Hello,

We make garden machinery and sell it through dealers to owners of large gardens, hotels and small groundskeeping firms. We want to add a battery-powered tracked robot with a detachable mower attachment, and expect to sell 3,000 a year. It is a premium product: cost matters, but less than finish and reliability.

It works unattended, without a buried wire, and recharges itself outdoors within four hours. It should run for three hours on a charge at an average draw of 450 W, on our usual 36 V. It lives outside and gets hosed down, so we need IP55.

It has to pass an 800 mm garden gate and stand in a bay 1.4 m long. The whole machine may weigh 120 kg at most. With the mower off, two people should be able to lift it over a step.

The mower should cut at least 450 mm wide and set its own cutting height anywhere from 35 to 90 mm. We need 0.5 m/s on the flat and safe work on slopes of 25 degrees. It must also cross lawn edging 40 mm high with the mower clear of the ground. Other attachments will follow, so the owner must be able to change them without tools.

Out of season it tows a garden trailer of 1,000 kg on level paving. Our drawbar bolts on from below with two M10 screws, 36 mm apart.

Children and pets will be about. It must stop when it touches something, and the blades must stand still within 2 s of a stop, a lift or a loss of supply. We will have it tested to EN 50636-2-107.

We cut, fold, weld, machine and coat metal ourselves. Our regular suppliers do castings, forgings, extrusions, rubber, plastics, springs, electronics and standard drive parts.

Please send us a design that we can build.

Regards,
Product management

The designer's answer:

**What the garden asks of the drives**

I design for 107 kg. On a 25° slope the weight pulls back with 107 × 9.81 × sin 25° = 444 N. Rolling resistance of a tenth of the load adds 95 N. The trailer needs less: 2% of 1,000 kg is 196 N, plus 105 N for the robot itself. So the climb sizes the drives, at about 539 N.

**Where the mower goes**

A mower under the belly would have to fit between the tracks. It would leave at least a track's width uncut along every wall, and changing it would mean lifting the robot. A towed mower cuts grass that the tracks have already flattened. I push the mower in front, on two castors, where it can be unhooked. The price is weight ahead of the tracks.

One disc for a 450 mm cut would be 450 mm long. Two smaller discs, staggered by 52 mm, take 304 mm from front to back. The robot is 1,270 mm long with them. Round one large disc the castors would have to stand about 106 mm further forward, and the robot would nearly fill the bay.

The spindles stand 250 mm apart across the robot and the blades reach 125.8 mm. The swaths therefore overlap by 1.5 mm and the cut is 501 mm wide. The stagger puts the spindles 255.3 mm apart, so the blade circles clear each other by nearly 4 mm.

**Keeping the tracks on the ground**

With the mower lifted, I estimate that the centre of mass lies 37 mm behind the sprocket axis and 167 mm up. That leaves a restoring moment of 107 × 9.81 × 0.037 = 39 N m. The mower's main pan weighs about 4 kg in 4 mm aluminium. In steel it would add nearly 8 kg some 390 mm ahead of the sprockets, or 30 N m, and use up three quarters of the margin. So the mower's frame is 5052 aluminium and the core is steel.

**Tracks and their drives**

Each rubber track bends about an aramid cord ply at a radius of 95.5 mm. Ten sprocket pockets then take 600 mm of track per turn. Half the climbing force at that radius needs 26 N m a side. A 350 W motor with a 50:1 right-angle gearbox gives 40 N m rated and 80 N m peak. At 55 rpm the robot travels at 0.55 m/s. The ground length is 360 mm and the tracks are 448 mm apart, so it turns on the spot with about 11 N m a side (0.7 × 834 N × 0.36 / 4 / 0.448 × 0.0955).

The sprocket overhangs its outer bearing by 48.5 mm. I allow 1.5 kN for peak pull, track tension and weight. The 25 mm shaft then sees 73 N m of bending and 80 N m of torque, together about 65 MPa. Its 20 mm end in the gearbox sees about 88 MPa from the torque alone. A notch factor of 2 for keyways and shoulders makes that 130 and 176 MPa, below the 250 MPa or so that C45 bears in reversed bending. The outer 6205 bearing carries 4.2 kN against a static rating of about 7.8 kN.

Idler and rollers run between two flat steel rails. The idler draws in by 30 mm, so a track comes off without dismantling the frame.

**A folded hull under moulded skins**

A tube frame would need separate plates for the drives, the track frames and the floor. A 4 mm steel channel, 286 mm wide, does all three jobs. Laser cutting and folding need no dedicated tools at 3,000 a year, and welded cross walls close the channel.

The skins are injection-moulded ASA, mostly 3 mm thick. Thermoforming would have cheaper tools, but bosses, screw wells and lamp seats would become extra parts. Each shell draws in one main direction, with slides only for windows, holes and recesses. The motor cups and the comb are die-cast, because both combine thin walls with many features.

**Hook, latch, lift**

The mower's neck drops a 14 mm rod into flared hooks and swings home. Two spring bolts snap in 95 mm above. The plug is locked by hand, under a cover that lifts off.

A push rod tilts the hitch by 15°. The mower weighs 22 kg and its centre lies roughly 350 mm ahead of the pivot, which makes 76 N m. At the top of the lift the rod's lever is down to 73 mm, so it pulls about 1.04 kN. It is rated for 2 kN and its screw locks itself. With the mower hanging on its float stop, its lowest point is about 55 mm up.

On the ground the mower floats 10° each way, which is 64 mm at the castor stems.

**Cutting height and guards**

One carrier holds both blade motors and slides on two 16 mm posts. A Tr12x3 screw moves it from 30 to 100 mm at 4 mm/s. A guard tray rides with the discs, and its rear and side walls always end 5 mm below the blades. A fixed comb guards the front.

Each disc is driven directly by a 150 W motor at 3,000 rpm. A belt would save one motor, but would need tensioning and a cover in wet grass. Blade tips run at 314 × 0.126 = 40 m/s.

**Stopping**

The stop paddle opens the main contactor, which cuts every drive. Relays then short the blade motors through resistors. A disc has an inertia of about 0.002 kg m², so a 2 s stop needs 0.002 × 314 / 2 = 0.31 N m on average. When the mower is lifted, both castors drop by 6 mm and two sensors release the same relays.

The bumper closes a contact strip and then slides back 24 mm. From full speed, stopping in that distance would need 0.55² / 0.048 = 6.3 m/s², more than wet grass gives. So the controller slows the robot to 0.2 m/s as soon as the ultrasonic sensors find something ahead; how surely they find it is to be tested. If they miss anything, the bumper needs more travel.

**Energy, sensing and cables**

The battery holds 36 × 48 = 1,728 Wh. Charging contacts would corrode outdoors, so a 600 W coil sits under the belly. Two satellite antennas, 392 mm apart, and six cameras guide the robot.

One plug joins core and mower, with two 30 A pins and six signal pins. The cables behind it have slack for lift and float. The hull has drain holes and every electric unit is sealed by itself, so no large lid has to be watertight.

**Building and servicing**

The hull is welded and coated first, then takes drives, track frames, electronics, hitch and skins. Sprockets and tracks follow. The mower is built separately and hooked on, and the battery goes in last. The battery lid lifts off its magnets, and two screws free the battery clamp.

**Check against the brief**

- Gate and bay: met as drawn, 686 of 800 mm wide and 1,270 of 1,400 mm long. That leaves 130 mm for the core's contact strip.
- Mass: met as drawn, 107 of 120 kg, with 13 kg left for that strip and the end grips.
- Lifting by two: missed. About 85 kg remains with the mower off, or 43 kg each. The lifting bracket narrows to 13 mm beside the hood. There one hand would put its 5 mm plate at 417 × 225 / 4 / 54 = 434 MPa with free ends, beyond yield. So a second 5 mm strip is welded under it. At 10 mm it sees 434 / 4 = 108 MPa, and about 145 MPa at a screw hole. It still needs a load test. End grips must let two people raise one end at a time, about 21 kg each. Where they fit between the tracks and the skins, and how they reach past a contact strip at the rear, has to be worked out.
- Cut: met, 501 mm wide for 450 and 35 to 100 mm high for 35 to 90.
- Speed: met, 0.55 m/s for 0.5.
- Slope: torque met, 26 of 40 N m. Tipping sideways met: it takes arctan (281 / 167) = 59°. The tracks need a grip of at least tan 25° = 0.47, which wet grass may not give. Grip on wet grass is to be tested, and if they slip, the 2.5 mm tread must be deeper.
- Edging: missed in part. On level ground the lifted mower hangs about 55 mm up and passes over a 40 mm edging. As the tracks come down off it the nose dips, and the castors touch the ground. A descent of over 12° or a hard stop does the same. So the robot creeps while the mower is lifted, and before either descent the push rod lowers it, blades stopped. On the edging the core rears further than the 10° float can follow, so the castors still drop the last few centimetres. Will the buyer accept that, rather than longer tracks and a higher lift?
- Trailer: met by drive force, about 300 of 838 N, and by grip: 301 / 834 = 0.36, where even wet paving gives rubber about 0.5. The drawbar's two M10 threads are 36 mm apart.
- Three hours at 450 W: met when new, 1,728 / 450 = 3.84 h. With a fifth in reserve for the cut-off voltage and ageing it is 1,728 × 0.8 / 450 = 3.07 h. That fifth is my guess, so an aged battery has to be tested. A battery of 38.4 Ah would weigh about 2 kg less, but its 1,382 Wh would leave 2% for the cut-off voltage and nothing for ageing.
- Recharge: the coil gives 600 / 42 = 14 A, which takes 48 / 14 = 3.4 h plus the final taper; four hours is to be tested. The sending coil isn't in the model yet and has to be chosen.
- Attachments without tools: met, since latches, plug and cover all work by hand.
- Stop on contact: missed in part. The bumper runs round the front, sides and rear corners of the mower only, so in reverse the robot relies on its rear cameras. The core needs its own sprung contact strip round the rear and the tracks' ends, which adds some length. How it is carried past the tracks, the rear door and the drawbar has to be worked out. The controller lets the robot reverse at 0.2 m/s at most, which 24 mm of travel would stop at 0.2² / 0.048 = 0.8 m/s².
- Unattended work, IP55, 2 s blade stop and EN 50636-2-107: to be tested. The lift sensors act only when both castors drop, because the mower cannot roll against the core and any uneven lawn drops one. A lift at one side or at the rear is left to the inertial unit, on whose signal the mower's control board opens the same circuit; whether it can tell a lift from a slope is to be tested.
- Cost: not costed.

Two weak spots remain. The tracks run 30 mm outside the cut on each side, and about 92 mm stays uncut along a wall. Below a cutting height of 33 mm the blades run lower than the comb's tips, so the software stops at 35 mm.

**Bare tail, no end grips**

The model that follows has neither the core's contact strip nor the end grips. Both must be added before release.

design.py (build123d, millimetres) builds the pieces and their assembly, and ends with product, the parts list, where each made piece names the folder of its shop programs. Its other words: bodies: what moves as one, the first standing still; joins: how the copies of a body hold; joints: a tree, each at 0 in the pose drawn; stops: copies that meet at the end of a range; loops: pins that close a linkage; couples: gears, screws, belts and cables; rolls: how it runs on the floor; springs: their two ends; cables: drawn only; order: each copy with the way it comes from, and how far; show: about six seconds of the product at work; along: threaded on before the wire is fixed; yearly: how many are made in a year; spec: the ratings, loads, sizes and flows of such a product; drives: what moves each axis; tools: tool points with their payload. Part 1 of 5:

FILE: design.py
"""Tracked mower robot: a core on two rubber tracks that pushes a floating twin-disc deck.

X points forward from the rear face, Y to the robot's left, Z up from the ground. Shells and frames have their
origin in that frame; wheels, pins and bought units have it on their own axis.
"""

from functools import cache
from math import acos, cos, degrees, hypot, pi, radians, sin, tan

from build123d import *


# ---------------------------------------------------------------- main sizes

WALL, DRAFT = 3, 1.5  # of the moulded shells
LENS_PROUD = 0.3
PILOT = 3.4  # cored hole for a 4.2 thread-forming screw
SMALL_PILOT = 2.3  # the same for a 2.9 screw
INSERT_HOLE = 6.04  # the same for an M5 heat-set insert
CLEAR = {3: 3.4, 4: 4.5, 5: 5.5, 6: 6.6, 8: 9}  # clearance holes
PITCH = {3: 0.5, 4: 0.7, 5: 0.8, 6: 1, 8: 1.25, 10: 1.5, 12: 1.75, 16: 1, 19: 1, 20: 1.5}

TRACK_Y, TRACK_W, AXLE_Z = 224, 114, 114
LUG_PITCH, SPROCKET_TEETH, STRAIGHT_PITCHES = 60, 10, 6
IDLER_X = 152
SPROCKET_X = IDLER_X + STRAIGHT_PITCHES * LUG_PITCH
PLY_COVER, PLY_T, PLY_W = 1.25, 1.5, 109  # the cords that keep the track from stretching
PITCH_R = round(SPROCKET_TEETH * LUG_PITCH / 2 / pi, 1)  # the track bends about its cords, so they lie on the pitch circle
WHEEL_R = PITCH_R - PLY_COVER - PLY_T / 2
HULL_Y, HULL_T, HULL_Z = 143, 4, 66  # half width, plate, belly
HULL_REAR, HULL_NOSE = 58, 575

LIFT = (602, 190)  # x, z of the hitch's pivot
FLOAT = (725, 195)  # x, z of the deck's pivot
LIFT_RANGE, FLOAT_RANGE = 15, 10
PAN_Z, PAN_T = 150, 4  # the deck's frame is aluminium, so that the core keeps its tracks down with the deck lifted
ALLOY_BEND = {2: 2.5, 4: 5, 5: 6.5}  # its inside bend radius, by thickness
RIM_Z, RIM_T = 106, 6  # underside of the deck's rim
CUT_HEIGHT, CUT_RANGE = 70, (30, 100)

# ---------------------------------------------------------------- sketch and feature helpers


def side_plane(y):
    """Sketch plane with x and z as its axes; it extrudes toward -Y."""
    return Plane.XZ.offset(-y)


def end_plane(x):
    """Sketch plane with y and z as its axes; it extrudes toward +X."""
    return Plane.YZ.offset(x)


def level(z):
    return Plane.XY.offset(z)


def both_sides(half, across=1):
    """A closed outline from the corners of one half, mirrored in its first (0) or second (1) coordinate."""
    other = [tuple(-v if k == across else v for k, v in enumerate(p)) for p in reversed(half) if p[across]]
    return [*half, *other]


def pairs(places):
    """Each (x, y) with its twin on the other side."""
    return [(x, s * y) for x, y in places for s in (1, -1)]


def oblong(u0, u1, v0, v1, radius=0):
    return [(u0, v0, radius), (u1, v0, radius), (u1, v1, radius), (u0, v1, radius)]


def circle_of(radius, count, start=0):
    return [(radius * cos(radians(start + k * 360 / count)), radius * sin(radians(start + k * 360 / count))) for k in range(count)]


def inset(corners, by):
    """The outline of (u, v, radius) corners moved inward, by one distance or by one for each side."""
    n = len(corners)
    by = by if isinstance(by, (list, tuple)) else [by] * n
    turn = 1 if sum(a[0] * b[1] - b[0] * a[1] for a, b in zip(corners, [*corners[1:], corners[0]])) > 0 else -1
    moved = []
    for k, p in enumerate(corners):
        here = Vector(*p[:2])
        a, b = (here - Vector(*corners[k - 1][:2])).normalized(), (Vector(*corners[(k + 1) % n][:2]) - here).normalized()
        bend = a.cross(b).Z * turn
        shift = (b * by[k - 1] - a * by[k]) / bend if abs(bend) > 1e-6 else Vector(-a.Y, a.X) * turn * by[k]
        radius = p[2] if len(p) > 2 else 0
        moved.append((here.X + shift.X, here.Y + shift.Y, radius and max(radius - min(by[k - 1], by[k], key=abs) * (1 if bend > 0 else -1), 0.5)))
    return moved


def ring(corners, height=0, plane=Plane.XY):
    """The edges of a closed outline through (u, v, radius) corners, at a height over the plane that may depend on u and v."""
    spots = [plane.from_local_coords((p[0], p[1], height(*p[:2]) if callable(height) else height)) for p in corners]
    turns = []
    for k, (p, here) in enumerate(zip(corners, spots)):
        if len(p) < 3 or not p[2]:
            turns.append((here, None, here))
            continue
        a, b = (spots[k - 1] - here).normalized(), (spots[(k + 1) % len(spots)] - here).normalized()
        half = acos(a.dot(b)) / 2
        turns.append((here + a * p[2] / tan(half), here + (a + b).normalized() * p[2] * (1 / sin(half) - 1), here + b * p[2] / tan(half)))
    edges = []
    for (start, middle, end), after in zip(turns, [*turns[1:], turns[0]]):
        if middle is not None:
            edges.append(Edge.make_three_point_arc(start, middle, end))
        if (after[0] - end).length > 1e-4:
            edges.append(Edge.make_line(end, after[0]))
    return edges


def prism(corners, plane, depth, draft=0):
    """An outline extruded from a plane; with draft it narrows on its way."""
    if not draft:
        return Solid.extrude(Face(Wire(ring(corners, 0, plane))), plane.z_dir * depth)
    return stack([ring(corners, 0, plane), ring(inset(corners, abs(depth) * tan(radians(draft))), depth, plane)])


def stack(rings, blends=None):
    """A ruled loft through rings; blends gives the radius with which the crease at a ring is rounded."""
    faces = [Face(Wire(rings[0])), Face(Wire(rings[-1]))]
    for lower, upper in zip(rings, rings[1:]):
        for a, b in zip(lower, upper, strict=True):
            p, q, r, s = a @ 0, a @ 1, b @ 1, b @ 0
            flat = a.geom_type == GeomType.LINE and abs((q - p).cross(s - p).normalized().dot(r - p)) < 1e-7
            faces.append(Face(Wire.make_polygon([p, q, r, s])) if flat else Face.make_surface_from_curves(a, b))
    solid = Solid(Shell(faces))
    for k, radius in (blends or {}).items():
        solid = solid.fillet(radius, [e for e in solid.edges() if Wire(rings[k]).distance_to(e @ 0.5) < 0.01])
    return solid


def block(x0, x1, y0, y1, z0, z1):
    return Solid.make_box(abs(x1 - x0), abs(y1 - y0), abs(z1 - z0), Plane((min(x0, x1), min(y0, y1), min(z0, z1))))


X, Y, Z = Vector(1, 0, 0), Vector(0, 1, 0), Vector(0, 0, 1)


def rod(d, start, way, length, draft=0):
    """A cylinder from a point along a direction; with draft it narrows on its way."""
    plane = Plane(start, z_dir=way)
    if draft:
        return Solid.make_cone(d / 2, d / 2 - length * tan(radians(draft)), length, plane)
    return Solid.make_cylinder(d / 2, length, plane)


def join(*solids):
    add(list(solids))


def cut(*solids):
    add(list(solids), mode=Mode.SUBTRACT, clean=False)


def keep(solid):
    add(solid, mode=Mode.INTERSECT, clean=False)


def other_hand(left):
    """The right-hand twin of a left-hand piece."""
    with BuildPart() as right:
        add(left.mirror(Plane.XZ))
    return right.part


def folded(line, t, plane, depth, radius=0):
    """Sheet of thickness t along a line of (u, v) corners and lying to its left; the inside radius of its bends is t, unless given."""
    ways = [(Vector(*b) - Vector(*a)).normalized() for a, b in zip(line, line[1:])]
    near, far, r = [], [], radius or t
    for k, p in enumerate(line):
        a, b = ways[max(k - 1, 0)], ways[min(k, len(ways) - 1)]
        turn = a.cross(b).Z
        across = Vector(*p) + ((b - a) / turn if turn else Vector(-a.Y, a.X)) * t
        near.append((*p, turn and (r + t if turn > 0 else r)))
        far.append((across.X, across.Y, turn and (r if turn > 0 else r + t)))
    return prism(near + far[::-1], plane, depth)


def tray(plan, top, feet, t):
    """An aluminium plate on a clockwise outline; each side has a skirt folded down to its height in feet, and the skirts leave the corners open."""
    bend = ALLOY_BEND[t]
    zone, wing = t + bend + 1, 0.4 * bend
    flat = inset(plan, zone)
    solids = [prism(flat, level(top), -t)]
    for a, b, foot in zip(flat, [*flat[1:], flat[0]], feet, strict=True):
        if foot:
            side = Vector(*a[:2]) - Vector(*b[:2])
            into = Z.cross(side).normalized()
            plane = Plane(Vector(*b[:2]) - into * zone, x_dir=into, z_dir=side)
            solids += [folded([(zone + 1, top), (0, top), (0, foot)], t, plane, side.length, bend), prism(oblong(0, t, foot, top - zone), plane.offset(-wing), side.length + 2 * wing)]
    return solids


def seam(corners, plane, depth, width=1.2):
    """A thin wall along an outline; less the body that lies under a skin, it cuts a groove there."""
    return prism(inset(corners, -width / 2), plane, depth) - prism(inset(corners, width / 2), plane, depth)


def turned(*steps, bore=0, start=0, edge=0.5):
    """A round piece along Z from (diameter, length) steps, with its two ends chamfered."""
    line, z = [], start
    for d, length in steps:
        line += [(d / 2, z), (d / 2, z + length)]
        z += length
    if edge:
        line = [(line[0][0] - edge, start), (line[0][0], start + edge), *line[1:-1], (line[-1][0], z - edge), (line[-1][0] - edge, z)]
    return spun([(bore / 2, start), *line, (bore / 2, z)])


def spun(section):
    """(radius, z) corners revolved about Z."""
    return Solid.revolve(Face(Wire(ring(section, 0, Plane.XZ))), 360, Axis.Z)


def tap_drill(d):
    return round(d - PITCH[d] + 0.01, 1)


def tapped(d, start, way, depth):
    """A blind thread at its major diameter, with the drilled hole and its point beyond."""
    pitch = PITCH[d]
    core = tap_drill(d) / 2
    return Plane(start, z_dir=way) * spun([(0, 0), (d / 2, 0), (d / 2, depth), (core, depth), (core, depth + 2.5 * pitch), (0, depth + 2.5 * pitch + 0.6 * core)])


def screw_boss(x, y, foot, inside, hole=PILOT):
    """A cored boss that hangs under a shell, down to the height foot; inside is the body that clips it."""
    return (rod(hole + 4.2, (x, y, foot), Z, 75, -0.6) - rod(hole, (x, y, foot), Z, 75, 0.55)) & inside


def well(x, y, floor, d, t=0):
    """The room of a screw well that is sunk from above, grown by t."""
    return rod(d + 2 * t, (x, y, floor - t), Z, 120, -0.6)


# ---------------------------------------------------------------- core: hood

HOOD_Z, HOOD_Y, HOOD_NOSE = 298, 147.5, 546
HOOD_PLAN = [(22, HOOD_Y, 95), (400, HOOD_Y, 0), (570, HOOD_Y, 0)]
HOOD_EDGE = [329, 371, 375]  # height of the skirt at these corners
HOOD_SEAMS = (90, 270)
# x, height of the crown, its fall to the edge, then place and step of the outer and of the inner crease
HOOD_CROWN = [(10, 333, 9, 55, 0.2, 24, 0.1), (90, 356, 13, 59, 0.4, 27, 0.1), (180, 375, 18, 68, 2, 30, 0.1), (270, 389, 20, 76, 3.5, 33, 0.1),
              (335, 396, 19, 85, 4, 38, 0.4), (400, 402, 17, 118, 3.5, 53, 2), (450, 405, 17, 146, 2, 84, 3.5), (510, 407, 17, 162, 1, 123, 4),
              (580, 406, 17, 172, 1, 158, 4)]
BROW_Z, BROW_SET_BACK = 384, 66
BROW_PLAN = [(0, 170, 0), (HOOD_NOSE, 170, 0), (HOOD_NOSE, 120, 6), (517, 88, 25)]
HOOD_ARCH = [(138, 250), (134, 350, 10), (114, 373, 20), (0, 383, 500)]
SCOOP = [(282, 128, 4), (298, 106, 10), (335, 107, 60), (380, 124, 3), (380, 130, 2)]
SCOOP_Z, SCOOP_SLOPES = 368, (0.115, -0.26)
STRIP, STRIP_Z = [(424, 144.5, 0.6), (439, 135.5, 3), (540, 135.5, 2), (540, 144.5, 2)], 365
GRIP_RECESS = [(126, 320, 3), (211, 331, 3), (224, 347, 2), (116, 333, 2)]
SIDE_SEAM_X, SIDE_SEAM_Z, SIDE_SEAM_RISE = (124, 322), 308, 0.08  # a line along the skirt
HOOD_SCREW_Z, HOOD_SCREWS, COAMING_TOP = 314, (284,), 322  # behind the pods, where a driver passes over the rail
HOOD_MAGNET_X, HOOD_PAD_X = 405, 505  # between the pods magnets hold the front hood, and pads centre it
SLAT_X, SLAT_Y, SLAT_Z, SLAT_T = range(446, 535, 14), 137.5, 326, 1.8  # ribs inside the arch; the cavity forms their tops through the lens windows
LID_MAGNET, LID_MAGNET_X, LID_MAGNET_Y = (8, 4), (135, 245), 138.5  # they hold the lid on the hull's edge
BEACON_X, BEACON_Z, BEACON_H, BEACON_SCREW_Y, SPOT_D = 323, 392, 15, 13, 10
BEACON = both_sides([(-26, 7, 2), (-14, 18, 2), (14, 18, 2), (26, 7, 2)])
STOP_X, STOP_WELL, STOP_SCREW_Y = 38, [(0, 28, 0), (85, 32, 10)], 19
STOP_RIB, STOP_RIB_TOP = (68.4, 71.6, 22, 33.5), 343  # past the switch's stroke the paddle lands on two ribs
GUIDE_X, GUIDE_D, GUIDE_TOP, GUIDE_PLAY, GUIDE_TUBE_Z = 68, 14, 349, 0.5, 306  # the paddle slides on a post, so that a hand on its edge can't cock it


@cache
def hood_flank(t):
    """Skirt and chamfer of the hood, t under the skin."""
    plan, lean = both_sides(HOOD_PLAN), tan(radians(DRAFT))
    edge = HOOD_EDGE + HOOD_EDGE[::-1]

    def course(heights, inward):
        corners = [inset(plan, t + inward + (z - HOOD_Z) * lean)[k] for k, z in enumerate(heights)]
        at = {c[:2]: z for c, z in zip(corners, heights)}
        return ring(corners, lambda x, y: at[x, y])

    return stack([course([240] * 6, 0), course([z - 0.4 * t for z in edge], 0), course([z + 36 - 0.4 * t for z in edge], 30), course([430] * 6, 32)])


def crown_section(x, top, fall, outer_y, outer_step, inner_y, inner_step, t):
    def spot(y, step):
        return Vector(x, y, top - t - step - fall * (y / 137) ** 2)

    spans = [(inner_y + 5, outer_y, 0), (outer_y + 8, 195, outer_step)]
    arcs = [(-b, -a, s) for a, b, s in spans[::-1]] + [(-inner_y, inner_y, inner_step)] + spans
    edges = []
    for (a, b, step), after in zip(arcs, arcs[1:] + [None]):
        ends = spot(a, step), spot(b, step)
        edges.append(Edge.make_bezier(ends[0], spot((a + b) / 2, step) * 2 - (ends[0] + ends[1]) / 2, ends[1]))
        if after:
            edges.append(Edge.make_line(spot(b, step), spot(after[0], after[2])))
    base = [spot(195, outer_step), Vector(x, 195, 230), Vector(x, -195, 230), spot(-195, outer_step)]
    return Wire(edges + [Edge.make_line(a, b) for a, b in zip(base, base[1:])])


def scoop(t):
    def floor(x, y):
        return SCOOP_Z - t + SCOOP_SLOPES[0] * (x - SCOOP[0][0]) + SCOOP_SLOPES[1] * (y - SCOOP[0][1])

    return stack([ring(inset(SCOOP, -0.4 * t), floor), ring(inset(SCOOP, -0.4 * t - 12), lambda x, y: floor(x, y) + 14)])


@cache
def hood_body(t):
    """The whole hood as one solid, t under its skin."""
    brow = inset(both_sides(BROW_PLAN), t)
    with BuildPart() as body:
        add(Solid.make_loft([crown_section(*row, t) for row in HOOD_CROWN]))
        keep(hood_flank(t))
        keep(stack([ring([(x + 3, y, r) for x, y, r in brow], 235), ring(brow, BROW_Z - 0.6 * t), ring([(x - BROW_SET_BACK, y, r) for x, y, r in brow], 420 - 0.6 * t)]))
        beacon_seat = prism(inset([(x + BEACON_X, y, r) for x, y, r in BEACON], -0.5 - t), level(BEACON_Z - t), 30, -5)
        stop_well = prism(inset(both_sides(STOP_WELL), -t), level(HOOD_Z + WALL - t), 80, -DRAFT)
        cut(scoop(t), scoop(t).mirror(Plane.XZ), beacon_seat, stop_well)
    return body.part


@cache
def hood_wall():
    return hood_body(0) - hood_body(WALL)


def hood_span(x0, x1):
    """What lies between two seams of the hood, above its rim."""
    return prism([(x0 + 1, HOOD_Z), (x1 - 1, HOOD_Z), (x1 + 0.4, 450), (x0 - 0.4, 450)], side_plane(220), 440)


def hood_arch():
    return prism(both_sides(HOOD_ARCH, 0), end_plane(470), 160)


def strip_window(side, gap=0):
    return prism([(x, side * y, r) for x, y, r in inset(STRIP, gap)], level(STRIP_Z), 40, -1)


def hood_pads(xs):
    """Pads inside the skirt, which bear on the hull's sides."""
    return [prism(oblong(x - 6, x + 6, s * (HULL_Y + 0.27), s * (HULL_Y + 4)), level(HOOD_Z), 90, -0.6) & hood_flank(1) for x in xs for s in (1, -1)]


def hood_screw_holes(xs, side):
    return [rod(CLEAR[4], (x, side * (HULL_Y - 0.5), HOOD_SCREW_Z), Y * side, 90) + rod(9, (x, side * (HOOD_Y - 0.7), HOOD_SCREW_Z), Y * side, 86) for x in xs]


def grip_recess(side):
    return prism(GRIP_RECESS, side_plane(side * (HOOD_Y - 2)), -side * 88, -2)


def side_seam(side, x0, x1):
    (a, z0), (b, z1) = ((x, SIDE_SEAM_Z + SIDE_SEAM_RISE * (x - SIDE_SEAM_X[0])) for x in (x0, x1))
    return prism([(a, z0), (b, z1), (b, z1 + 1.2), (a, z0 + 1.2)], side_plane(side * (HOOD_Y - 1.3)), -side * 87, -1)


def lid_recesses(side):
    return [grip_recess(side), side_seam(side, SIDE_SEAM_X[0], HOOD_SEAMS[1] - 2)]


def front_hood_recesses(side):
    return [*hood_screw_holes(HOOD_SCREWS, side), side_seam(side, HOOD_SEAMS[1] + 2, SIDE_SEAM_X[1])]


def lid_bosses(xs):
    return [screw_boss(x, s * LID_MAGNET_Y, COAMING_TOP, hood_body(1), LID_MAGNET[0] + 0.15) for x in xs for s in (1, -1)]


def paddle_post(t):
    """The paddle's guide post, t under its skin."""
    return rod(GUIDE_D - 2 * t, (GUIDE_X, 0, HOOD_Z), Z, GUIDE_TOP - HOOD_Z - t, 0.6)


def make_hood_cap():
    with BuildPart() as cap:
        add(hood_wall())
        keep(hood_span(-20, HOOD_SEAMS[0]))
        rib = prism(oblong(*STOP_RIB), level(HOOD_Z + 1), STOP_RIB_TOP - HOOD_Z - 1, 0.6)
        join(rib, rib.mirror(Plane.XZ), paddle_post(0))
        cut(paddle_post(2.5))
        with Locations((STOP_X, 0, HOOD_Z + WALL)):
            Hole(8.1, WALL)  # 16 mm panel hole
            with Locations(*pairs([(0, STOP_SCREW_Y)])):
                Hole(CLEAR[4] / 2, WALL)
    return cap.part


def make_battery_lid():
    with BuildPart() as lid:
        add(hood_wall())
        keep(hood_span(*HOOD_SEAMS))
        join(*hood_pads(LID_MAGNET_X))
        join(*lid_bosses(LID_MAGNET_X))
        cut(*lid_recesses(1), *lid_recesses(-1))
    return lid.part


def make_front_hood():
    with BuildPart() as hood:
        add(hood_wall())
        keep(hood_span(HOOD_SEAMS[1], 600))
        seats = pairs([(BEACON_X, BEACON_SCREW_Y)])
        join(*hood_pads([*HOOD_SCREWS, HOOD_PAD_X]), *lid_bosses([HOOD_MAGNET_X]), *[rod(6.4, (x, y, BEACON_Z - 1), -Z, 9, 1) for x, y in seats])
        cut(hood_arch(), strip_window(1), strip_window(-1), *front_hood_recesses(1), *front_hood_recesses(-1),
            *[rod(SMALL_PILOT, (x, y, BEACON_Z), -Z, 11) for x, y in seats], rod(SPOT_D + 0.2, (BEACON_X, 0, BEACON_Z), -Z, 5))
        slats = [oblong(x - SLAT_T / 2, x + SLAT_T / 2, s * SLAT_Y, s * (HULL_Y + 1.5)) for x in SLAT_X for s in (1, -1)]
        join(*[prism(slat, level(SLAT_Z), STRIP_Z - SLAT_Z, -0.55) for slat in slats])
    return hood.part


def strip_trim():
    """It blunts the upper edge of the lens."""
    return prism([(400, 340), (560, 340), (560, 386), (400, 382)], side_plane(170), 70)


def make_hood_strip_left():
    with BuildPart() as lens:
        add(strip_window(1, 0.1))
        keep(hood_flank(-LENS_PROUD))
        cut(hood_flank(WALL))
        keep(strip_trim())
    return lens.part


def make_hood_strip_right():
    return other_hand(make_hood_strip_left())


@cache
def beacon_body(t):
    plan = inset(BEACON, t)
    with BuildPart() as body:
        add(stack([ring(plan, -t), ring(inset(plan, 0.4), BEACON_H - 4 - 0.5 * t), ring(inset(plan, 6), BEACON_H - t)]))
        for y in (BEACON_SCREW_Y, -BEACON_SCREW_Y):
            cut(prism(inset(oblong(-3.4, 3.4, y - y / abs(y) * 3.4, 3 * y, 3), -t), level(2 - t), 20, -2))
    return body.part


def make_beacon():
    with BuildPart() as beacon:
        add(beacon_body(0))
        cut(beacon_body(2))
        cut(*[rod(3.2, (0, y, 0), Z, 3) for y in (BEACON_SCREW_Y, -BEACON_SCREW_Y)])
    return beacon.part


PADDLE = [(21, 26, 3), (84, 30, 9)]
PADDLE_TOP = [(15, 338), (32, 349, 20), (90, 365)]
PADDLE_RIM = [(0, 327), (28, 327), (36, 339, 4), (100, 355)]
PADDLE_HOLES, PLUNGER_D, PLUNGER_TOP = (18, 334), 10, 348


def paddle_roof(t):
    return prism(inset([(15, 300), *PADDLE_TOP, (90, 300)], t), side_plane(40), 80)


@cache
def paddle_body(t):
    with BuildPart() as body:
        add(prism(inset(both_sides(PADDLE), t - 0.4), level(315), 55, DRAFT))
        keep(paddle_roof(t))
    return body.part


def paddle_span():
    return prism([*PADDLE_RIM, (100, 400), (0, 400)], side_plane(70), 140)


def paddle_holes():
    return [rod(4, (26, y, PADDLE_HOLES[1]), -X, 60) for y in (PADDLE_HOLES[0], -PADDLE_HOLES[0])]


def make_stop_paddle():
    with BuildPart() as paddle:
        add(paddle_body(0))
        cut(paddle_body(2.5))
        keep(paddle_span())
        join(rod(PLUNGER_D + 4, (STOP_X, 0, PLUNGER_TOP - 10), Z, 25, -1) & paddle_body(1))
        bore = rod(GUIDE_D + GUIDE_PLAY, (GUIDE_X, 0, HOOD_Z), Z, 70, 0.6)
        join((rod(GUIDE_D + 3.6, (GUIDE_X, 0, GUIDE_TUBE_Z), Z, 60, -0.6) - bore) & paddle_roof(1))
        cut(rod(PLUNGER_D + 0.25, (STOP_X, 0, PLUNGER_TOP - 10), Z, 10, 0.55), *paddle_holes())
    return paddle.part


# ---------------------------------------------------------------- core: rear panel

REAR_X, REAR_TOP, WING_END = 7, 296, 118
REAR_PLAN = [(REAR_X, 100, 60), (96, 208, 25), (170, 218, 0)]
REAR_FACE = [(102, 113, 6), (138, 214, 40), (150, 234, 15), (230, 262, 0), (230, REAR_TOP, 0)]
REAR_MOUTH = [(24, 88), (62, 134), (62, 143), (104, 194), (WING_END + 30, 198)]  # the panel's inner edge, seen from above
CAMERA_RECESS, RECESS_X = oblong(-52, 52, 205, 264, 8), 13
REAR_CAMERA, CAMERA_D = (31, 249), 16
REAR_BAR = oblong(-40, 40, 208, 226, 8.9)
REAR_SCREWS = [(y, z) for y in (71, -71) for z in (207, 268)]
REAR_LAMP = [(129, 280, 5), (207, 280, 4), (193, 259, 4), (148, 248, 5)]
DOOR, DOOR_X = both_sides([(84, 121, 5), (101, 155, 6), (78, 194, 10)], 0), 16
DOOR_LATCH, DOOR_BAR, DOOR_LIP = oblong(-16, 16, 112, 139, 2), oblong(-17, 17, 127, 130), oblong(-17, 17, 115, 118, 1)
DOOR_GAP, DOOR_SWING, DOOR_HINGE = 0.3, 85, (11.5, 189.5)  # the door swings up on two dowels
KNUCKLE_Y, KNUCKLE_Z = 74, DOOR_HINGE[1] - (DOOR_HINGE[0] - REAR_X)
DOOR_NOTCH = [(KNUCKLE_Y, KNUCKLE_Z), (82, KNUCKLE_Z), (88, 176), (110, 176), (110, 215), (KNUCKLE_Y, 215)]  # its corners clear the knuckles
DOOR_PIN, DOOR_PIN_Y, DOOR_MAGNETS, MAGNET_SKIN = (3, 16), 66, [(28, 131), (-28, 131)], 1.6  # magnets keep it shut
DOOR_GATE_Y, GATE_DENT = 50, (14, 5, 0.8)  # a dent in the panel takes the scar of the door's gate
KEY_SWITCH, CHARGE_SOCKET, PANEL_HOLE = (-72, 152), (72, 152), 19  # behind the door
REAR_SEAM, BEZEL = both_sides([(95, 152, 0), (133, 243, 10), (133, 256, 10), (118, 275, 10)], 0), (25, 1.5)


@cache
def rear_flank(t):
    plan = inset(both_sides(REAR_PLAN), t)
    return stack([ring(plan, 90), ring(plan, 285 - 0.4 * t), ring(inset(plan, 18), 307 - 0.4 * t)])


def rear_well(y, z, t=0):
    return rod(8 + 2 * t, (HULL_REAR - WALL + t, y, z), -X, 70, -0.6)


@cache
def rear_body(t):
    with BuildPart() as body:
        add(rear_flank(t))
        keep(prism(inset(both_sides(REAR_FACE, 0), t), end_plane(0), 165, -0.6))
        cut(prism(inset(CAMERA_RECESS, -0.5 * t), end_plane(RECESS_X + t), -12, -35))
        cut(prism(inset(DOOR, -t), end_plane(DOOR_X + t), -20, -2))
    return body.part


@cache
def rear_span():
    with BuildPart() as span:
        add(block(-40, WING_END, -260, 260, 70, 340))
        cut(prism(both_sides(REAR_MOUTH), level(270), 80))
        cut(prism(oblong(-146.5, 146.5, 60, 271), end_plane(HULL_REAR - 0.5), 80, -1))
    return span.part


def rear_lamp_window(side, gap=0):
    return prism([(side * y, z, r) for y, z, r in inset(REAR_LAMP, gap - 0.6)], end_plane(10), 105, 0.7)


def knuckle(side):
    """The corner of the door's recess that bears a hinge pin."""
    return prism(oblong(side * KNUCKLE_Y, side * 110, KNUCKLE_Z, 215), end_plane(DOOR_X + 3), -20, 1)


def pin_slot(side):
    """It is open to the inside; the door's round top keeps the pin in it."""
    (x, z), half = DOOR_HINGE, DOOR_PIN[0] / 2 + 0.1
    return prism(oblong(side * (KNUCKLE_Y - 0.1), side * (KNUCKLE_Y + 12), z - half, z + half), end_plane(x - half), 12, -3.5)


def make_rear_panel():
    cameras, radius, sill = [(s * REAR_CAMERA[0], REAR_CAMERA[1]) for s in (1, -1)], DOOR_HINGE[0] - REAR_X, DOOR[0][1] + DOOR_GAP
    barrel = prism([(REAR_X, 200), (REAR_X, KNUCKLE_Z, radius), (DOOR_X + 1, KNUCKLE_Z), (DOOR_X + 1, 200)], side_plane(90), 180)
    with BuildPart() as panel:
        add(rear_body(0))
        cut(rear_body(WALL))
        keep(rear_span())
        cut(seam(REAR_SEAM, end_plane(0), 50) - rear_flank(0.6))
        join(*[rear_well(y, z, WALL) & rear_flank(1) for y, z in REAR_SCREWS])
        cut(*[rear_well(y, z) for y, z in REAR_SCREWS])
        cut(*[rod(CLEAR[4], (HULL_REAR, y, z), -X, 5) for y, z in REAR_SCREWS])
        join(*[(knuckle(s) & barrel & rear_flank(0)) - rear_body(1) for s in (1, -1)], prism(DOOR_LIP, end_plane(REAR_X + 1), -3, 3))
        join(*[rod(LID_MAGNET[0] + 4, (DOOR_X + 1, y, z), X, 5, 1) for y, z in DOOR_MAGNETS], *[rod(BEZEL[0], (RECESS_X, y, z), -X, BEZEL[1], 30) for y, z in cameras])
        cut(pin_slot(1), pin_slot(-1), *[rod(LID_MAGNET[0] + 0.15, (DOOR_X + MAGNET_SKIN, y, z), X, 6, -0.55) for y, z in DOOR_MAGNETS])
        cut(*[rod(CAMERA_D + 0.2, (RECESS_X - BEZEL[1], y, z), X, 6) for y, z in cameras], *[rod(PANEL_HOLE + 0.3, (DOOR_X, y, z), X, 5) for y, z in (KEY_SWITCH, CHARGE_SOCKET)])
        cut(prism(REAR_BAR, end_plane(RECESS_X), 5), prism(oblong(-55, 55, 145, 185, 8), end_plane(DOOR_X), 5))
        cut(prism(oblong(DOOR_GATE_Y - GATE_DENT[0] / 2, DOOR_GATE_Y + GATE_DENT[0] / 2, sill, sill + GATE_DENT[1], 1), end_plane(DOOR_X), GATE_DENT[2], 10))
        cut(rear_lamp_window(1) - rear_flank(WALL + 2), rear_lamp_window(-1) - rear_flank(WALL + 2))
    return panel.part


def make_rear_lamp_left():
    with BuildPart() as lens:
        add(rear_lamp_window(1, 0.1))
        keep(rear_flank(-LENS_PROUD))
        cut(rear_flank(WALL))
    return lens.part


def make_rear_lamp_right():
    return other_hand(make_rear_lamp_left())


def make_rear_bar():
    with BuildPart() as lens:
        add(prism(inset(REAR_BAR, 0.1), end_plane(RECESS_X + WALL), -WALL - 1, 1))
        join(prism(inset(REAR_BAR, -2), end_plane(RECESS_X + WALL), 1.5, 2))
        cut(prism(inset(REAR_BAR, 2.5), end_plane(RECESS_X + WALL + 1.5), -3, 2))
    return lens.part


@cache
def door_body(t):
    top = DOOR[2][1] - DOOR_GAP
    with BuildPart() as body:
        add(prism(inset(DOOR, DOOR_GAP + t), end_plane(DOOR_X + t), -15, 1))
        keep(rear_flank(t))
        keep(prism(inset([(REAR_X, 100), (REAR_X, top, top - DOOR_HINGE[1]), (30, top), (30, 100)], t), side_plane(120), 240))
        cut(prism(inset(DOOR_LATCH, -t), end_plane(DOOR_X - 2.5 + t), -15, -2))
        cut(*[prism([(s * y, z) for y, z, _ in inset(DOOR_NOTCH, -DOOR_GAP - t)], end_plane(DOOR_X + 3), -20, -0.6) for s in (1, -1)])
    return body.part


def door_span():
    """The back of the door is cut away over the hinge, to swing clear."""
    x, z = DOOR_HINGE
    return prism([(-40, 80), (DOOR_X, 80), (DOOR_X, z), (x, z + DOOR_X - x), (x, 240), (-40, 240)], side_plane(150), 300)


def door_pin_hole(side):
    return rod(DOOR_PIN[0] - 0.05, (DOOR_HINGE[0], side * (DOOR_PIN_Y - 2), DOOR_HINGE[1]), Y * side, 80)


def make_rear_door():
    z = DOOR_HINGE[1]
    with BuildPart() as door:
        add(door_body(0))
        cut(door_body(2.5))
        join(*[prism(oblong(s * (DOOR_PIN_Y - 1), s * KNUCKLE_Y, z - 3.5, z + 5), end_plane(REAR_X), DOOR_X - REAR_X, 1) & door_body(1) for s in (1, -1)])
        join(*[rod(LID_MAGNET[0] + 4, (DOOR_X, y, z), -X, 8, -1) for y, z in DOOR_MAGNETS], prism(DOOR_BAR, end_plane(DOOR_X - 2), -6, 1))
        keep(door_span())
        cut(door_pin_hole(1), door_pin_hole(-1), *[rod(LID_MAGNET[0] + 0.2, (DOOR_X, y, z), -X, DOOR_X - REAR_X - 2.5, 0.55) for y, z in DOOR_MAGNETS])
    return door.part


# ---------------------------------------------------------------- core: side panels, rails and pods

BRACKET_Z, BRACKET_T = 277, 5  # the steel bracket under rail and pod, by which the core is lifted
BRACKET_FLANGES, BRACKET_SCREW_Z = [(72, 110), (400, 500)], 262
SIDE_PANEL = [(64, 289, 0), (64, 200, 0), (76, 200, 0), (108, 235, 60), (500, 238, 160), (592, 220, 3), (591, 246, 6), (548, 284, 15), (HOOD_NOSE, 297.5, 0), (114, 297.5, 0), (114, 289, 0)]
SIDE_LIP = [(108, 235), (490, 238), (490, 243), (108, 240)]
SIDE_SCREWS = [(180, 255), (300, 255), (535, 255)]
WHIP, WHIP_LEAD_Z = (137, -158), 254
RAIL_PLAN = [(40, 100, 0), (40, 205, 0), (WING_END, 211, 0), (380, 228, 0), (380, 100, 0)]
RAIL_Z, RAIL_RISE, RAIL_FOOT = 259, 0.066, 259.6  # lower edge at the wing's end, its slope, and the flat there
RAIL_SLOT = [(114, 90, 0), (114, 167, 14), (150, 190, 30), (400, 208, 0), (400, 90, 0)]
RAIL_EDGE = [(63, 128), (63, 143), (104.5, 193), (WING_END + 1, 195.5), (WING_END + 1, 250), (360, 250), (360, 149), (103, 149), (103, 128)]
RAIL_SCREWS = [(100, 168), (200, 202.5), (300, 209.5)]
POD_PLAN = [(319, 231, 10), (482, 236, 26), (573, 100, 8), (392, 100, 8), (321, 194, 14)]
POD_RIM_Z = 279
POD_RIM = [(300, 320), (361, POD_RIM_Z), (600, POD_RIM_Z)]
POD_SCREWS = [(376, 219), (478, 204), (508, 163)]
ANTENNA, ANTENNA_Z, ANTENNA_SCREW_R = (361, 196), 347, 17.5
POD_BUTTON, POD_BUTTON_Z = (390, 166), 342.2
POD_FACE_Y, POD_EYE_Z, POD_CAMERA_X, POD_SPOT_X, POD_MIC_X = 235.5, 307, 435, 399, 381


def side_panel_windows():
    return [prism(oblong(x0 - 0.5, x1 + 0.5, BRACKET_SCREW_Z - 11, top, 1), side_plane(HULL_Y + 5), 6) for (x0, x1), top in zip(BRACKET_FLANGES, (283, 294))]


def make_side_panel_left():
    with BuildPart() as panel:
        add(prism(SIDE_PANEL, side_plane(HULL_Y), -WALL, 3))
        join(prism(inset(SIDE_LIP, 0.8), side_plane(HULL_Y + WALL), -4, 10))
        cut(*side_panel_windows(), rod(8, (WHIP[0], HULL_Y, WHIP_LEAD_Z), Y, WALL))
        cut(*[rod(CLEAR[5], (x, HULL_Y, z), Y, WALL) for x, z in SIDE_SCREWS])  # with room for the scatter of a long moulding
    return panel.part


def make_side_panel_right():
    return other_hand(make_side_panel_left())


def rail_height(over):
    return lambda x, y: RAIL_Z + RAIL_RISE * (x - WING_END) + over


@cache
def rail_body(t):
    plan = inset(RAIL_PLAN, t)
    with BuildPart() as body:
        add(stack([ring(inset(plan, -0.5), rail_height(-20)), ring(inset(plan, 0.8), rail_height(30 - 0.4 * t)), ring(inset(plan, 12 - 0.5 * t), rail_height(39 - t))]))
        cut(prism(inset(RAIL_SLOT, 1 - t), level(220), 110, -1))
    return body.part


@cache
def rail_span():
    with BuildPart() as span:
        add(prism(inset(RAIL_EDGE, 0.6), level(240), 110, -0.6))
        keep(prism([(0, RAIL_FOOT), (WING_END + 9, RAIL_FOOT), (400, rail_height(0)(400, 0)), (400, 360), (0, 360)], side_plane(260), 160))
        cut(prism(inset(RAIL_PLAN, 7), level(230), BRACKET_Z + BRACKET_T + 0.5 - 230, 1))
    return span.part


def make_rail_left():
    with BuildPart() as rail:
        add(rail_body(0))
        cut(rail_body(WALL))
        keep(rail_span())
        foot = BRACKET_Z + BRACKET_T
        join(*[screw_boss(x, y, foot, rail_body(1)) for x, y in RAIL_SCREWS])
    return rail.part


def make_rail_right():
    return other_hand(make_rail_left())


def pod_top(x, y):
    return 352 - 0.17 * (y - HOOD_Y) - 0.055 * (490 - x)


@cache
def pod_body(t):
    plan = inset(POD_PLAN, t)
    with BuildPart() as body:
        add(stack([ring(inset(plan, -0.4), 255), ring(inset(plan, 1.2), lambda x, y: pod_top(x, y) - 12 - 0.5 * t),
                   ring(inset(plan, [14, 24, 6, 6, 6]), lambda x, y: pod_top(x, y) - t)], None))
        join(rod(48 - 2 * t, (*ANTENNA, ANTENNA_Z - t), -Z, 18, -3))
    return body.part


@cache
def pod_span():
    with BuildPart() as span:
        add(prism([*POD_RIM, (600, 400), (300, 400)], side_plane(290), 200))
        keep(prism([(HOOD_Y + 1.4, 270), (300, 270), (300, 410), (HOOD_Y - 0.3, 410)], end_plane(290), 320))  # the front hood lifts out between the pods
        cut(prism(oblong(290, 330.5, 198.5, 227.5), level(270), 44, 0.7))  # the rail passes here
    return span.part


def pod_eyes():
    """Seats and holes for camera, spot lamp and microphone, which one slide forms."""
    holes = [rod(d, (x, POD_FACE_Y - 8, POD_EYE_Z), Y, 70) for x, d in ((POD_CAMERA_X, 30.2), (POD_SPOT_X, SPOT_D + 0.2), (POD_MIC_X, 4))]
    return holes + [rod(d, (x, POD_FACE_Y - deep, POD_EYE_Z), Y, 62 + deep, -2) for x, d, deep in ((POD_CAMERA_X, 41, 3), (POD_SPOT_X, 18, 3.6))]


def button_seat():
    return rod(15, (*POD_BUTTON, POD_BUTTON_Z), Z, 10, -3)


def antenna_screws():
    return [(ANTENNA[0] + x, ANTENNA[1] + y) for x, y in circle_of(ANTENNA_SCREW_R, 3, 180)]


def make_pod_left():
    with BuildPart() as pod:
        add(pod_body(0))
        cut(pod_body(WALL))
        keep(pod_span())
        foot = BRACKET_Z + BRACKET_T
        join(*[screw_boss(x, y, foot, pod_body(1), INSERT_HOLE) for x, y in POD_SCREWS])
        join(*[rod(6.4, (x, y, ANTENNA_Z - 1), -Z, 9, 1) for x, y in antenna_screws()])
        cut(*[rod(SMALL_PILOT, (x, y, ANTENNA_Z), -Z, 11) for x, y in antenna_screws()])
        cut(rod(12, (*ANTENNA, ANTENNA_Z), -Z, 5), *pod_eyes())
        cut(rod(12.2, (*POD_BUTTON, 335), Z, 30), button_seat())
    return pod.part


def make_pod_right():
    return other_hand(make_pod_left())


# ---------------------------------------------------------------- hitch cover

COVER_REAR, COVER_BAND, COVER_NOSE, MOUNT_TOP = 537, 629, 674, 326
COVER_SECTION = [(132, 170, 0), (129, 322, 3), (105, 343, 14), (55, 353, 30)]
COVER_BAND_SECTION = [(140, 170, 0), (137, 324, 2), (100, 326, 0)]
COVER_WELL = [(592, 40, 8), (610, 60, 8), (700, 60, 0)]
COVER_RIM = [(COVER_REAR, 290), (565, 262), (COVER_BAND + 2.5, 262), (COVER_BAND + 4.5, 205), (720, 205)]
LATCH_X, LATCH_Z, HANDLE_X, HANDLE_Y, HANDLE_SEAT = 650, 280, 638, 48, 10
COVER_MAGNETS, COVER_PEGS, PEG_D = [(558, 0), *pairs([(636, 76)])], pairs([(558, 88)]), 4.5  # the cover lifts off by hand, over the handle


@cache
def cover_body(t):
    with BuildPart() as body:
        add(prism(inset(both_sides(COVER_SECTION, 0), t), end_plane(500), 200))
        band = prism(inset(both_sides(COVER_BAND_SECTION, 0), t), end_plane(600), 100)
        join(band & prism([(COVER_BAND + t - 3, 160), (COVER_BAND + t + 1, 360), (710, 360), (710, 160)], side_plane(150), 300))
        keep(prism([(490, 160), (COVER_NOSE - t + 3, 160), (COVER_NOSE - t - 1, 360), (490, 360)], side_plane(150), 300))
        cut(prism(inset(both_sides(COVER_WELL), -t), level(MOUNT_TOP + WALL - t), 40, -6))
    return body.part


@cache
def cover_span():
    with BuildPart() as span:
        add(prism([*COVER_RIM, (720, 400), (COVER_REAR - 2, 400)], side_plane(190), 380))
        cut(prism(both_sides([(116, 190), (112, 312, 6)], 0), end_plane(660), 70))  # the deck's neck passes here
    return span.part


def make_hitch_cover():
    with BuildPart() as cover:
        add(cover_body(0))
        cut(cover_body(WALL))
        keep(cover_span())
        cut(*[prism(oblong(LATCH_X - 3.5, LATCH_X + 3.5, s * 68, s * 132, 1.5), level(315), 50) for s in (1, -1)])
        cut(prism(inset(both_sides([*COVER_WELL[:2], (COVER_NOSE - 7, COVER_WELL[2][1], 2)]), 0.5), level(MOUNT_TOP), WALL))
        join(*[screw_boss(x, y, MOUNT_TOP, cover_body(1), LID_MAGNET[0] + 0.15) for x, y in COVER_MAGNETS])
        join(*[rod(PEG_D, (x, y, MOUNT_TOP - 4), Z, 35, -0.6) & cover_body(1) for x, y in COVER_PEGS])
    return cover.part


# ---------------------------------------------------------------- deck: shell, hood, trims and bumper

SKIRT_Z, LEDGE_Z, SHELL_WALL = RIM_Z, 270, 3.5
OVERLAY, TAPE = 2.5, 0.1  # trims lie on the shells, on a film of glue
# rear and front corner (x, y, radius), height at the rear and at the front, and how far a wall's inside lies in and down
SHELL_COURSES = [((680, 315, 89), (1241, 315, 131), 80, 80, 1, 0),
                 ((682, 313, 88), (1238, 313, 129), 133, 128, 1, 0.3),
                 ((683, 312, 87), (1237, 312, 128), 134, 129, 1, 0.3),
                 ((684, 311, 86), (1236, 311, 127), 158, 146, 1, 0.45),
                 ((701, 295, 64), (1203, 295, 104), 169, 161, 0.8, 0.9),
                 ((704, 291, 60), (1194, 291, 100), 251, 223, 1, 0.65),
                 ((722, 245, 60), (1130, 184, 72), LEDGE_Z, LEDGE_Z, 0.3, 1)]
SHELL_NOTCH = [(660, 188, 0), (728, 152, 6)]
SHELL_MOUTH = [(700, 118, 0), (790, 118, 0), (790, 186, 25), (1085, 142, 40)]
SHELL_CREASE = [(766, 283), (784, 249), (1014, 215), (1066, 278), (1072, 278), (1016, 210), (781, 245), (760, 283)]
CORNER_CREASE = [(748, 287), (768, 252), (800, 240), (799, 237), (765, 249), (744, 287)]
SHELL_SCREWS = pairs([(800, 301), (930, 301), (1070, 301), (1222, 60), (704, 264)])
HANDLE_WINDOW = oblong(822, 1006, 171, 214, 3)
TRIM_PLAN = [(777, 320, 0), (777, 288, 0), (792, 258, 25), (1008, 224, 30), (1057, 288, 0), (1057, 320, 0)]
TRIM_RIM = [(760, 186), (790, 168), (824, 168), (826, 212, 3), (1002, 212, 3), (1004, 168), (1030, 168), (1075, 206)]
TRIM_SCREWS, LIFTER_Z = [(809, 277), (1010, 277)], 226
FASCIA_PLAN = [(1136, 166, 3), (1230, 168, 0)]
FASCIA_WINDOW = oblong(-158, 158, 177, 214, 5)
HEADLAMP = [(151, 209, 4), (73, 209, 4), (38, 182, 1.5), (151, 183, 4)]
VISOR_COURSES = [((1117, 104, 5), (1197.5, 104, 5), 214, 214), ((1141, 52, 6), (1188, 52, 6), 270, 259)]
FRONT_CAMERA, VISOR_DENT = (32, 243), oblong(1146, 1157, -10, 10, 2)

DECK_HOOD_COURSES = [((733, 240, 56), (1122, 177, 64), 240, 240, 1, 0),
                     ((735, 238, 55), (1120, 175, 62), 285, 285, 1, 0.4),
                     ((784, 137, 24), (1090, 108, 34), 386, 326, 0.8, 0.7),
                     ((812, 97, 12), (1064, 76, 14), 424, 364, 0.8, 0.7)]
DECK_HOOD_TOP, DECK_HOOD_BLEND = [(760, 403), (900, 394, 900), (1110, 324)], 12
NECK_BOX = [(735, 118, 8), (800, 118, 0)]
NECK_BOX_TOP, NECK_WAY = 346, [(112, 230), (110, 335, 8)]
POCKET, POCKET_Z = [(1018, 112, 3), (1018, 166, 8), (1075, 168, 10), (1112, 140, 10), (1090, 104, 10)], 295
POCKET_RIM = 8  # a seam runs round each pocket
SONAR_Y, SONAR_Z, SONAR_D = (122, 137), 309, 11
DECK_HOOD_WELLS, DECK_HOOD_BOSSES = pairs([(946, 190)]), pairs([(772, 208), (1106, 60)])
FRONT_TRIM = [(1095, 72, 8), (1114, 96, 4), (1150, 97, 0)]


def sloped(courses, t, blends):
    """A body through courses, each a rounded trapezium on a plane that may fall toward the front."""
    rings = []
    for rear, front, rear_z, front_z, *wall in courses:
        inward, down = wall or (1, 1)
        rings.append(ring(inset(both_sides([rear, front]), inward * t), lambda x, y: rear_z + (front_z - rear_z) * (x - rear[0]) / (front[0] - rear[0]) - down * t))
    return stack(rings, blends)


@cache
def shell_skin(t):
    return sloped(SHELL_COURSES, t, {3: 6 - t, 5: 8 - t})


@cache
def shell_body(t):
    with BuildPart() as body:
        add(shell_skin(t))
        cut(prism(inset(both_sides(SHELL_NOTCH), -t), level(70), 210, -1))
    return body.part


@cache
def shell_span():
    with BuildPart() as span:
        add(block(630, 1290, -365, 365, SKIRT_Z, 320))
        cut(prism(both_sides([(177, 100), (175, PAN_Z + 3), (121, PAN_Z + 3), (118.5, LEDGE_Z + 2)], 0), end_plane(620), 125))  # pan and neck pass here
    return span.part


def shell_mouth():
    return prism(both_sides(SHELL_MOUTH), level(LEDGE_Z), -5, -2)


def shell_windows():
    """Left, right and front window, each as far as its slide reaches."""
    return [prism(HANDLE_WINDOW, side_plane(284), -81, -1), prism(HANDLE_WINDOW, side_plane(-284), 81, -1), prism(FASCIA_WINDOW, end_plane(1178), 112, -1)]


def make_deck_shell():
    with BuildPart() as shell:
        add(shell_body(0))
        cut(shell_body(SHELL_WALL))
        keep(shell_span())
        foot = RIM_Z + RIM_T
        join(*[screw_boss(x, y, foot, shell_skin(1.5), INSERT_HOLE) for x, y in SHELL_SCREWS])
        join(*[rod(PILOT + 4.2, (x, y, LEDGE_Z - 1), -Z, 12, 1) for x, y in DECK_HOOD_WELLS])
        creases = [prism(line, level(228), 48) - shell_skin(1) for line in (SHELL_CREASE, CORNER_CREASE)]
        cut(shell_mouth(), *shell_windows(), *creases, *[crease.mirror(Plane.XZ) for crease in creases],
            prism(oblong(1145, 1187, -50, 50, 4), level(218), 50))  # the last lies under the visor
        cut(*[rod(17, (x, y, LIFTER_Z), Z, 40) for x, y in pairs(TRIM_SCREWS)],
            *[rod(CLEAR[4], (x, y, LEDGE_Z), -Z, 5) for x, y in DECK_HOOD_BOSSES],
            *[rod(PILOT, (x, y, LEDGE_Z), -Z, 14) for x, y in DECK_HOOD_WELLS])
    return shell.part


@cache
def trim_span():
    with BuildPart() as span:
        add(prism(inset(TRIM_PLAN, 1.5), level(160), 160, -1))
        keep(prism([*TRIM_RIM, (1075, 330), (760, 330)], side_plane(340), 130))
    return span.part


def make_side_trim_left():
    with BuildPart() as trim:
        add(trim_span())
        keep(shell_skin(-OVERLAY - TAPE))
        cut(shell_skin(-TAPE))
        join(*[well(x, y, LIFTER_Z + OVERLAY, 10, OVERLAY) & shell_skin(-1.5) for x, y in TRIM_SCREWS])
        cut(*[well(x, y, LIFTER_Z + OVERLAY, 10) for x, y in TRIM_SCREWS])
        cut(*[rod(CLEAR[4], (x, y, LIFTER_Z), Z, 3) for x, y in TRIM_SCREWS])
    return trim.part


def make_side_trim_right():
    return other_hand(make_side_trim_left())


@cache
def fascia_body(t):
    with BuildPart() as body:
        add(shell_skin(t - OVERLAY - TAPE))
        join(sloped(VISOR_COURSES, t, None))
    return body.part


def fascia_span():
    return prism(both_sides(FASCIA_PLAN), level(169), 150, -1)


def headlamp_window(side, gap=0):
    return prism([(side * y, z, r) for y, z, r in inset(HEADLAMP, gap)], end_plane(1190), 80)


def front_camera_holes():
    return [rod(CAMERA_D + 0.2, (1185, y, FRONT_CAMERA[1]), X, 85) for y in (FRONT_CAMERA[0], -FRONT_CAMERA[0])]


def make_fascia():
    with BuildPart() as fascia:
        add(fascia_body(0))
        keep(fascia_span())
        cut(fascia_body(OVERLAY))
        cut(headlamp_window(1), headlamp_window(-1), *front_camera_holes(), prism(VISOR_DENT, level(260), 20) - sloped(VISOR_COURSES, 0.8, None))
    return fascia.part


def make_headlamp_left():
    with BuildPart() as lens:
        add(headlamp_window(1, 0.1))
        keep(shell_skin(-OVERLAY - TAPE - LENS_PROUD))
        cut(shell_skin(-TAPE))
    return lens.part


def make_headlamp_right():
    return other_hand(make_headlamp_left())


@cache
def deck_hood_skin(t):
    with BuildPart() as skin:
        add(sloped(DECK_HOOD_COURSES, t, {1: 9 - t}))
        keep(prism(inset([(700, 230), (700, DECK_HOOD_TOP[0][1] + 3), *DECK_HOOD_TOP[1:], (1140, 314), (1140, 230)], t), side_plane(260), 520))
        crown = [e for f in skin.faces() if f.normal_at().Z > 0.9 and f.center().Z > DECK_HOOD_TOP[-1][1] for e in f.edges()]
        fillet([e for e in crown if crown.count(e) == 1], DECK_HOOD_BLEND - t)
    return skin.part


def pocket(t):
    return prism(inset(POCKET, -t), level(POCKET_Z - t), 70, -3)


@cache
def deck_hood_body(t):
    with BuildPart() as body:
        add(deck_hood_skin(t))
        join(stack([ring(inset(both_sides(NECK_BOX), t - 1.5), 250), ring(inset(both_sides(NECK_BOX), t + 0.5), NECK_BOX_TOP - t)], {1: 7 - t}))
        cut(pocket(t), pocket(t).mirror(Plane.XZ))
    return body.part


@cache
def deck_hood_span():
    with BuildPart() as span:
        add(block(680, 1170, -290, 290, LEDGE_Z, 450))
        cut(prism(both_sides(NECK_WAY, 0), end_plane(670), 85))
    return span.part


def sonar_holes():
    return [rod(SONAR_D + 0.2, (POCKET[0][0] - 6, s * y, SONAR_Z), X, 160) for y in SONAR_Y for s in (1, -1)]


def make_deck_hood():
    with BuildPart() as hood:
        add(deck_hood_body(0))
        cut(deck_hood_body(WALL))
        keep(deck_hood_span())
        join(*[well(x, y, LEDGE_Z + WALL, 10, WALL) & deck_hood_skin(1) for x, y in DECK_HOOD_WELLS])
        cut(*[well(x, y, LEDGE_Z + WALL, 10) for x, y in DECK_HOOD_WELLS])
        cut(*[rod(CLEAR[4], (x, y, LEDGE_Z), Z, 4) for x, y in DECK_HOOD_WELLS])
        join(*[screw_boss(x, y, LEDGE_Z, deck_hood_body(1)) for x, y in DECK_HOOD_BOSSES])
        rim = seam(inset(POCKET, -POCKET_RIM), level(POCKET_Z - 4), 70) - deck_hood_skin(0.6)
        cut(*sonar_holes(), rim, rim.mirror(Plane.XZ))
    return hood.part


def front_trim_span():
    return prism(both_sides(FRONT_TRIM), level(LEDGE_Z + 0.5), 100, -1)


def make_front_trim():
    with BuildPart() as trim:
        add(front_trim_span())
        keep(deck_hood_skin(-OVERLAY - TAPE))
        cut(deck_hood_skin(-TAPE))
    return trim.part


CAP_D, CAP_T, TRIM_CAP_SLOPE, HOOD_PLUG_SLOPE = 10.7, 2, 22.6, 43


def make_well_cap(slope):
    """A soft plug that closes a screw well, flush with a skin that falls by slope degrees toward its +X."""
    with BuildPart() as cap:
        add(rod(CAP_D, (0, 0, -10), Z, 20))
        skin = Plane.XY.rotated((0, slope, 0))
        keep(prism(oblong(-12, 12, -12, 12), skin, -CAP_T))
    return cap.part


BUMPER_Z, BUMPER_R, BUMPER_WALL, BUMPER_FOOT = RIM_Z - 14, 13, 2.8, 17
BUMPER_PATH = [(679, 196, 0), (679, 330, 108), (1257, 330, 146)]  # the middle of its bead
ANVIL, ANVIL_Z, ANVIL_T = (2, -18), BUMPER_Z - 0.5, 3  # the steel band behind the contact strip: its edges, outward from the bead's middle
BUMPER_TRAVEL = 24  # once the strip has closed, the band slides back against two springs while the tracks stop
SLOT_X, SLOT_Y, SLOT_EDGE = (755, 1098), 297, 10  # its guides
BUMPER_GUIDES = pairs([(x, SLOT_Y) for x in SLOT_X])
BUMPER_SPRING_X, BUMPER_SPRING_Z = (975, 1050), 85  # the stud on the band and the one on the rim
GUIDE_SCREW, SPRING_STUD, BUMPER_SPACER = (8, 25), (8, 10), (16, 10.5)  # shoulders and spacers: diameter, length
PAN_PLAN = [(694, 229, 0), (745, 280, 0), (1055, 280, 0), (1172, 160, 0)]


def bumper_path():
    with BuildLine() as path:
        whole = ring(both_sides(BUMPER_PATH), BUMPER_Z)
        add([e for e in whole if abs((e @ 0.5).Y) > 1 or (e @ 0.5).X > 1000])
    return Wire(path.edges())


def bumper_sweep(section):
    """A section, drawn outward and up from the middle of the bead, swept round the deck."""
    x, y, _ = BUMPER_PATH[0]
    return Solid.sweep(Plane((x, y, BUMPER_Z), x_dir=-X, z_dir=Y) * section, bumper_path())


def make_contact_strip():
    with BuildSketch() as section:
        with Locations((BUMPER_R - BUMPER_WALL - 4.1, 0)):
            Circle(4)
    with BuildPart() as strip:
        add(bumper_sweep(section.face()))
    return strip.part


def pan_room():
    return prism(inset(both_sides(PAN_PLAN), -1.5), level(ANVIL_Z), ANVIL_T + BUMPER_WALL)
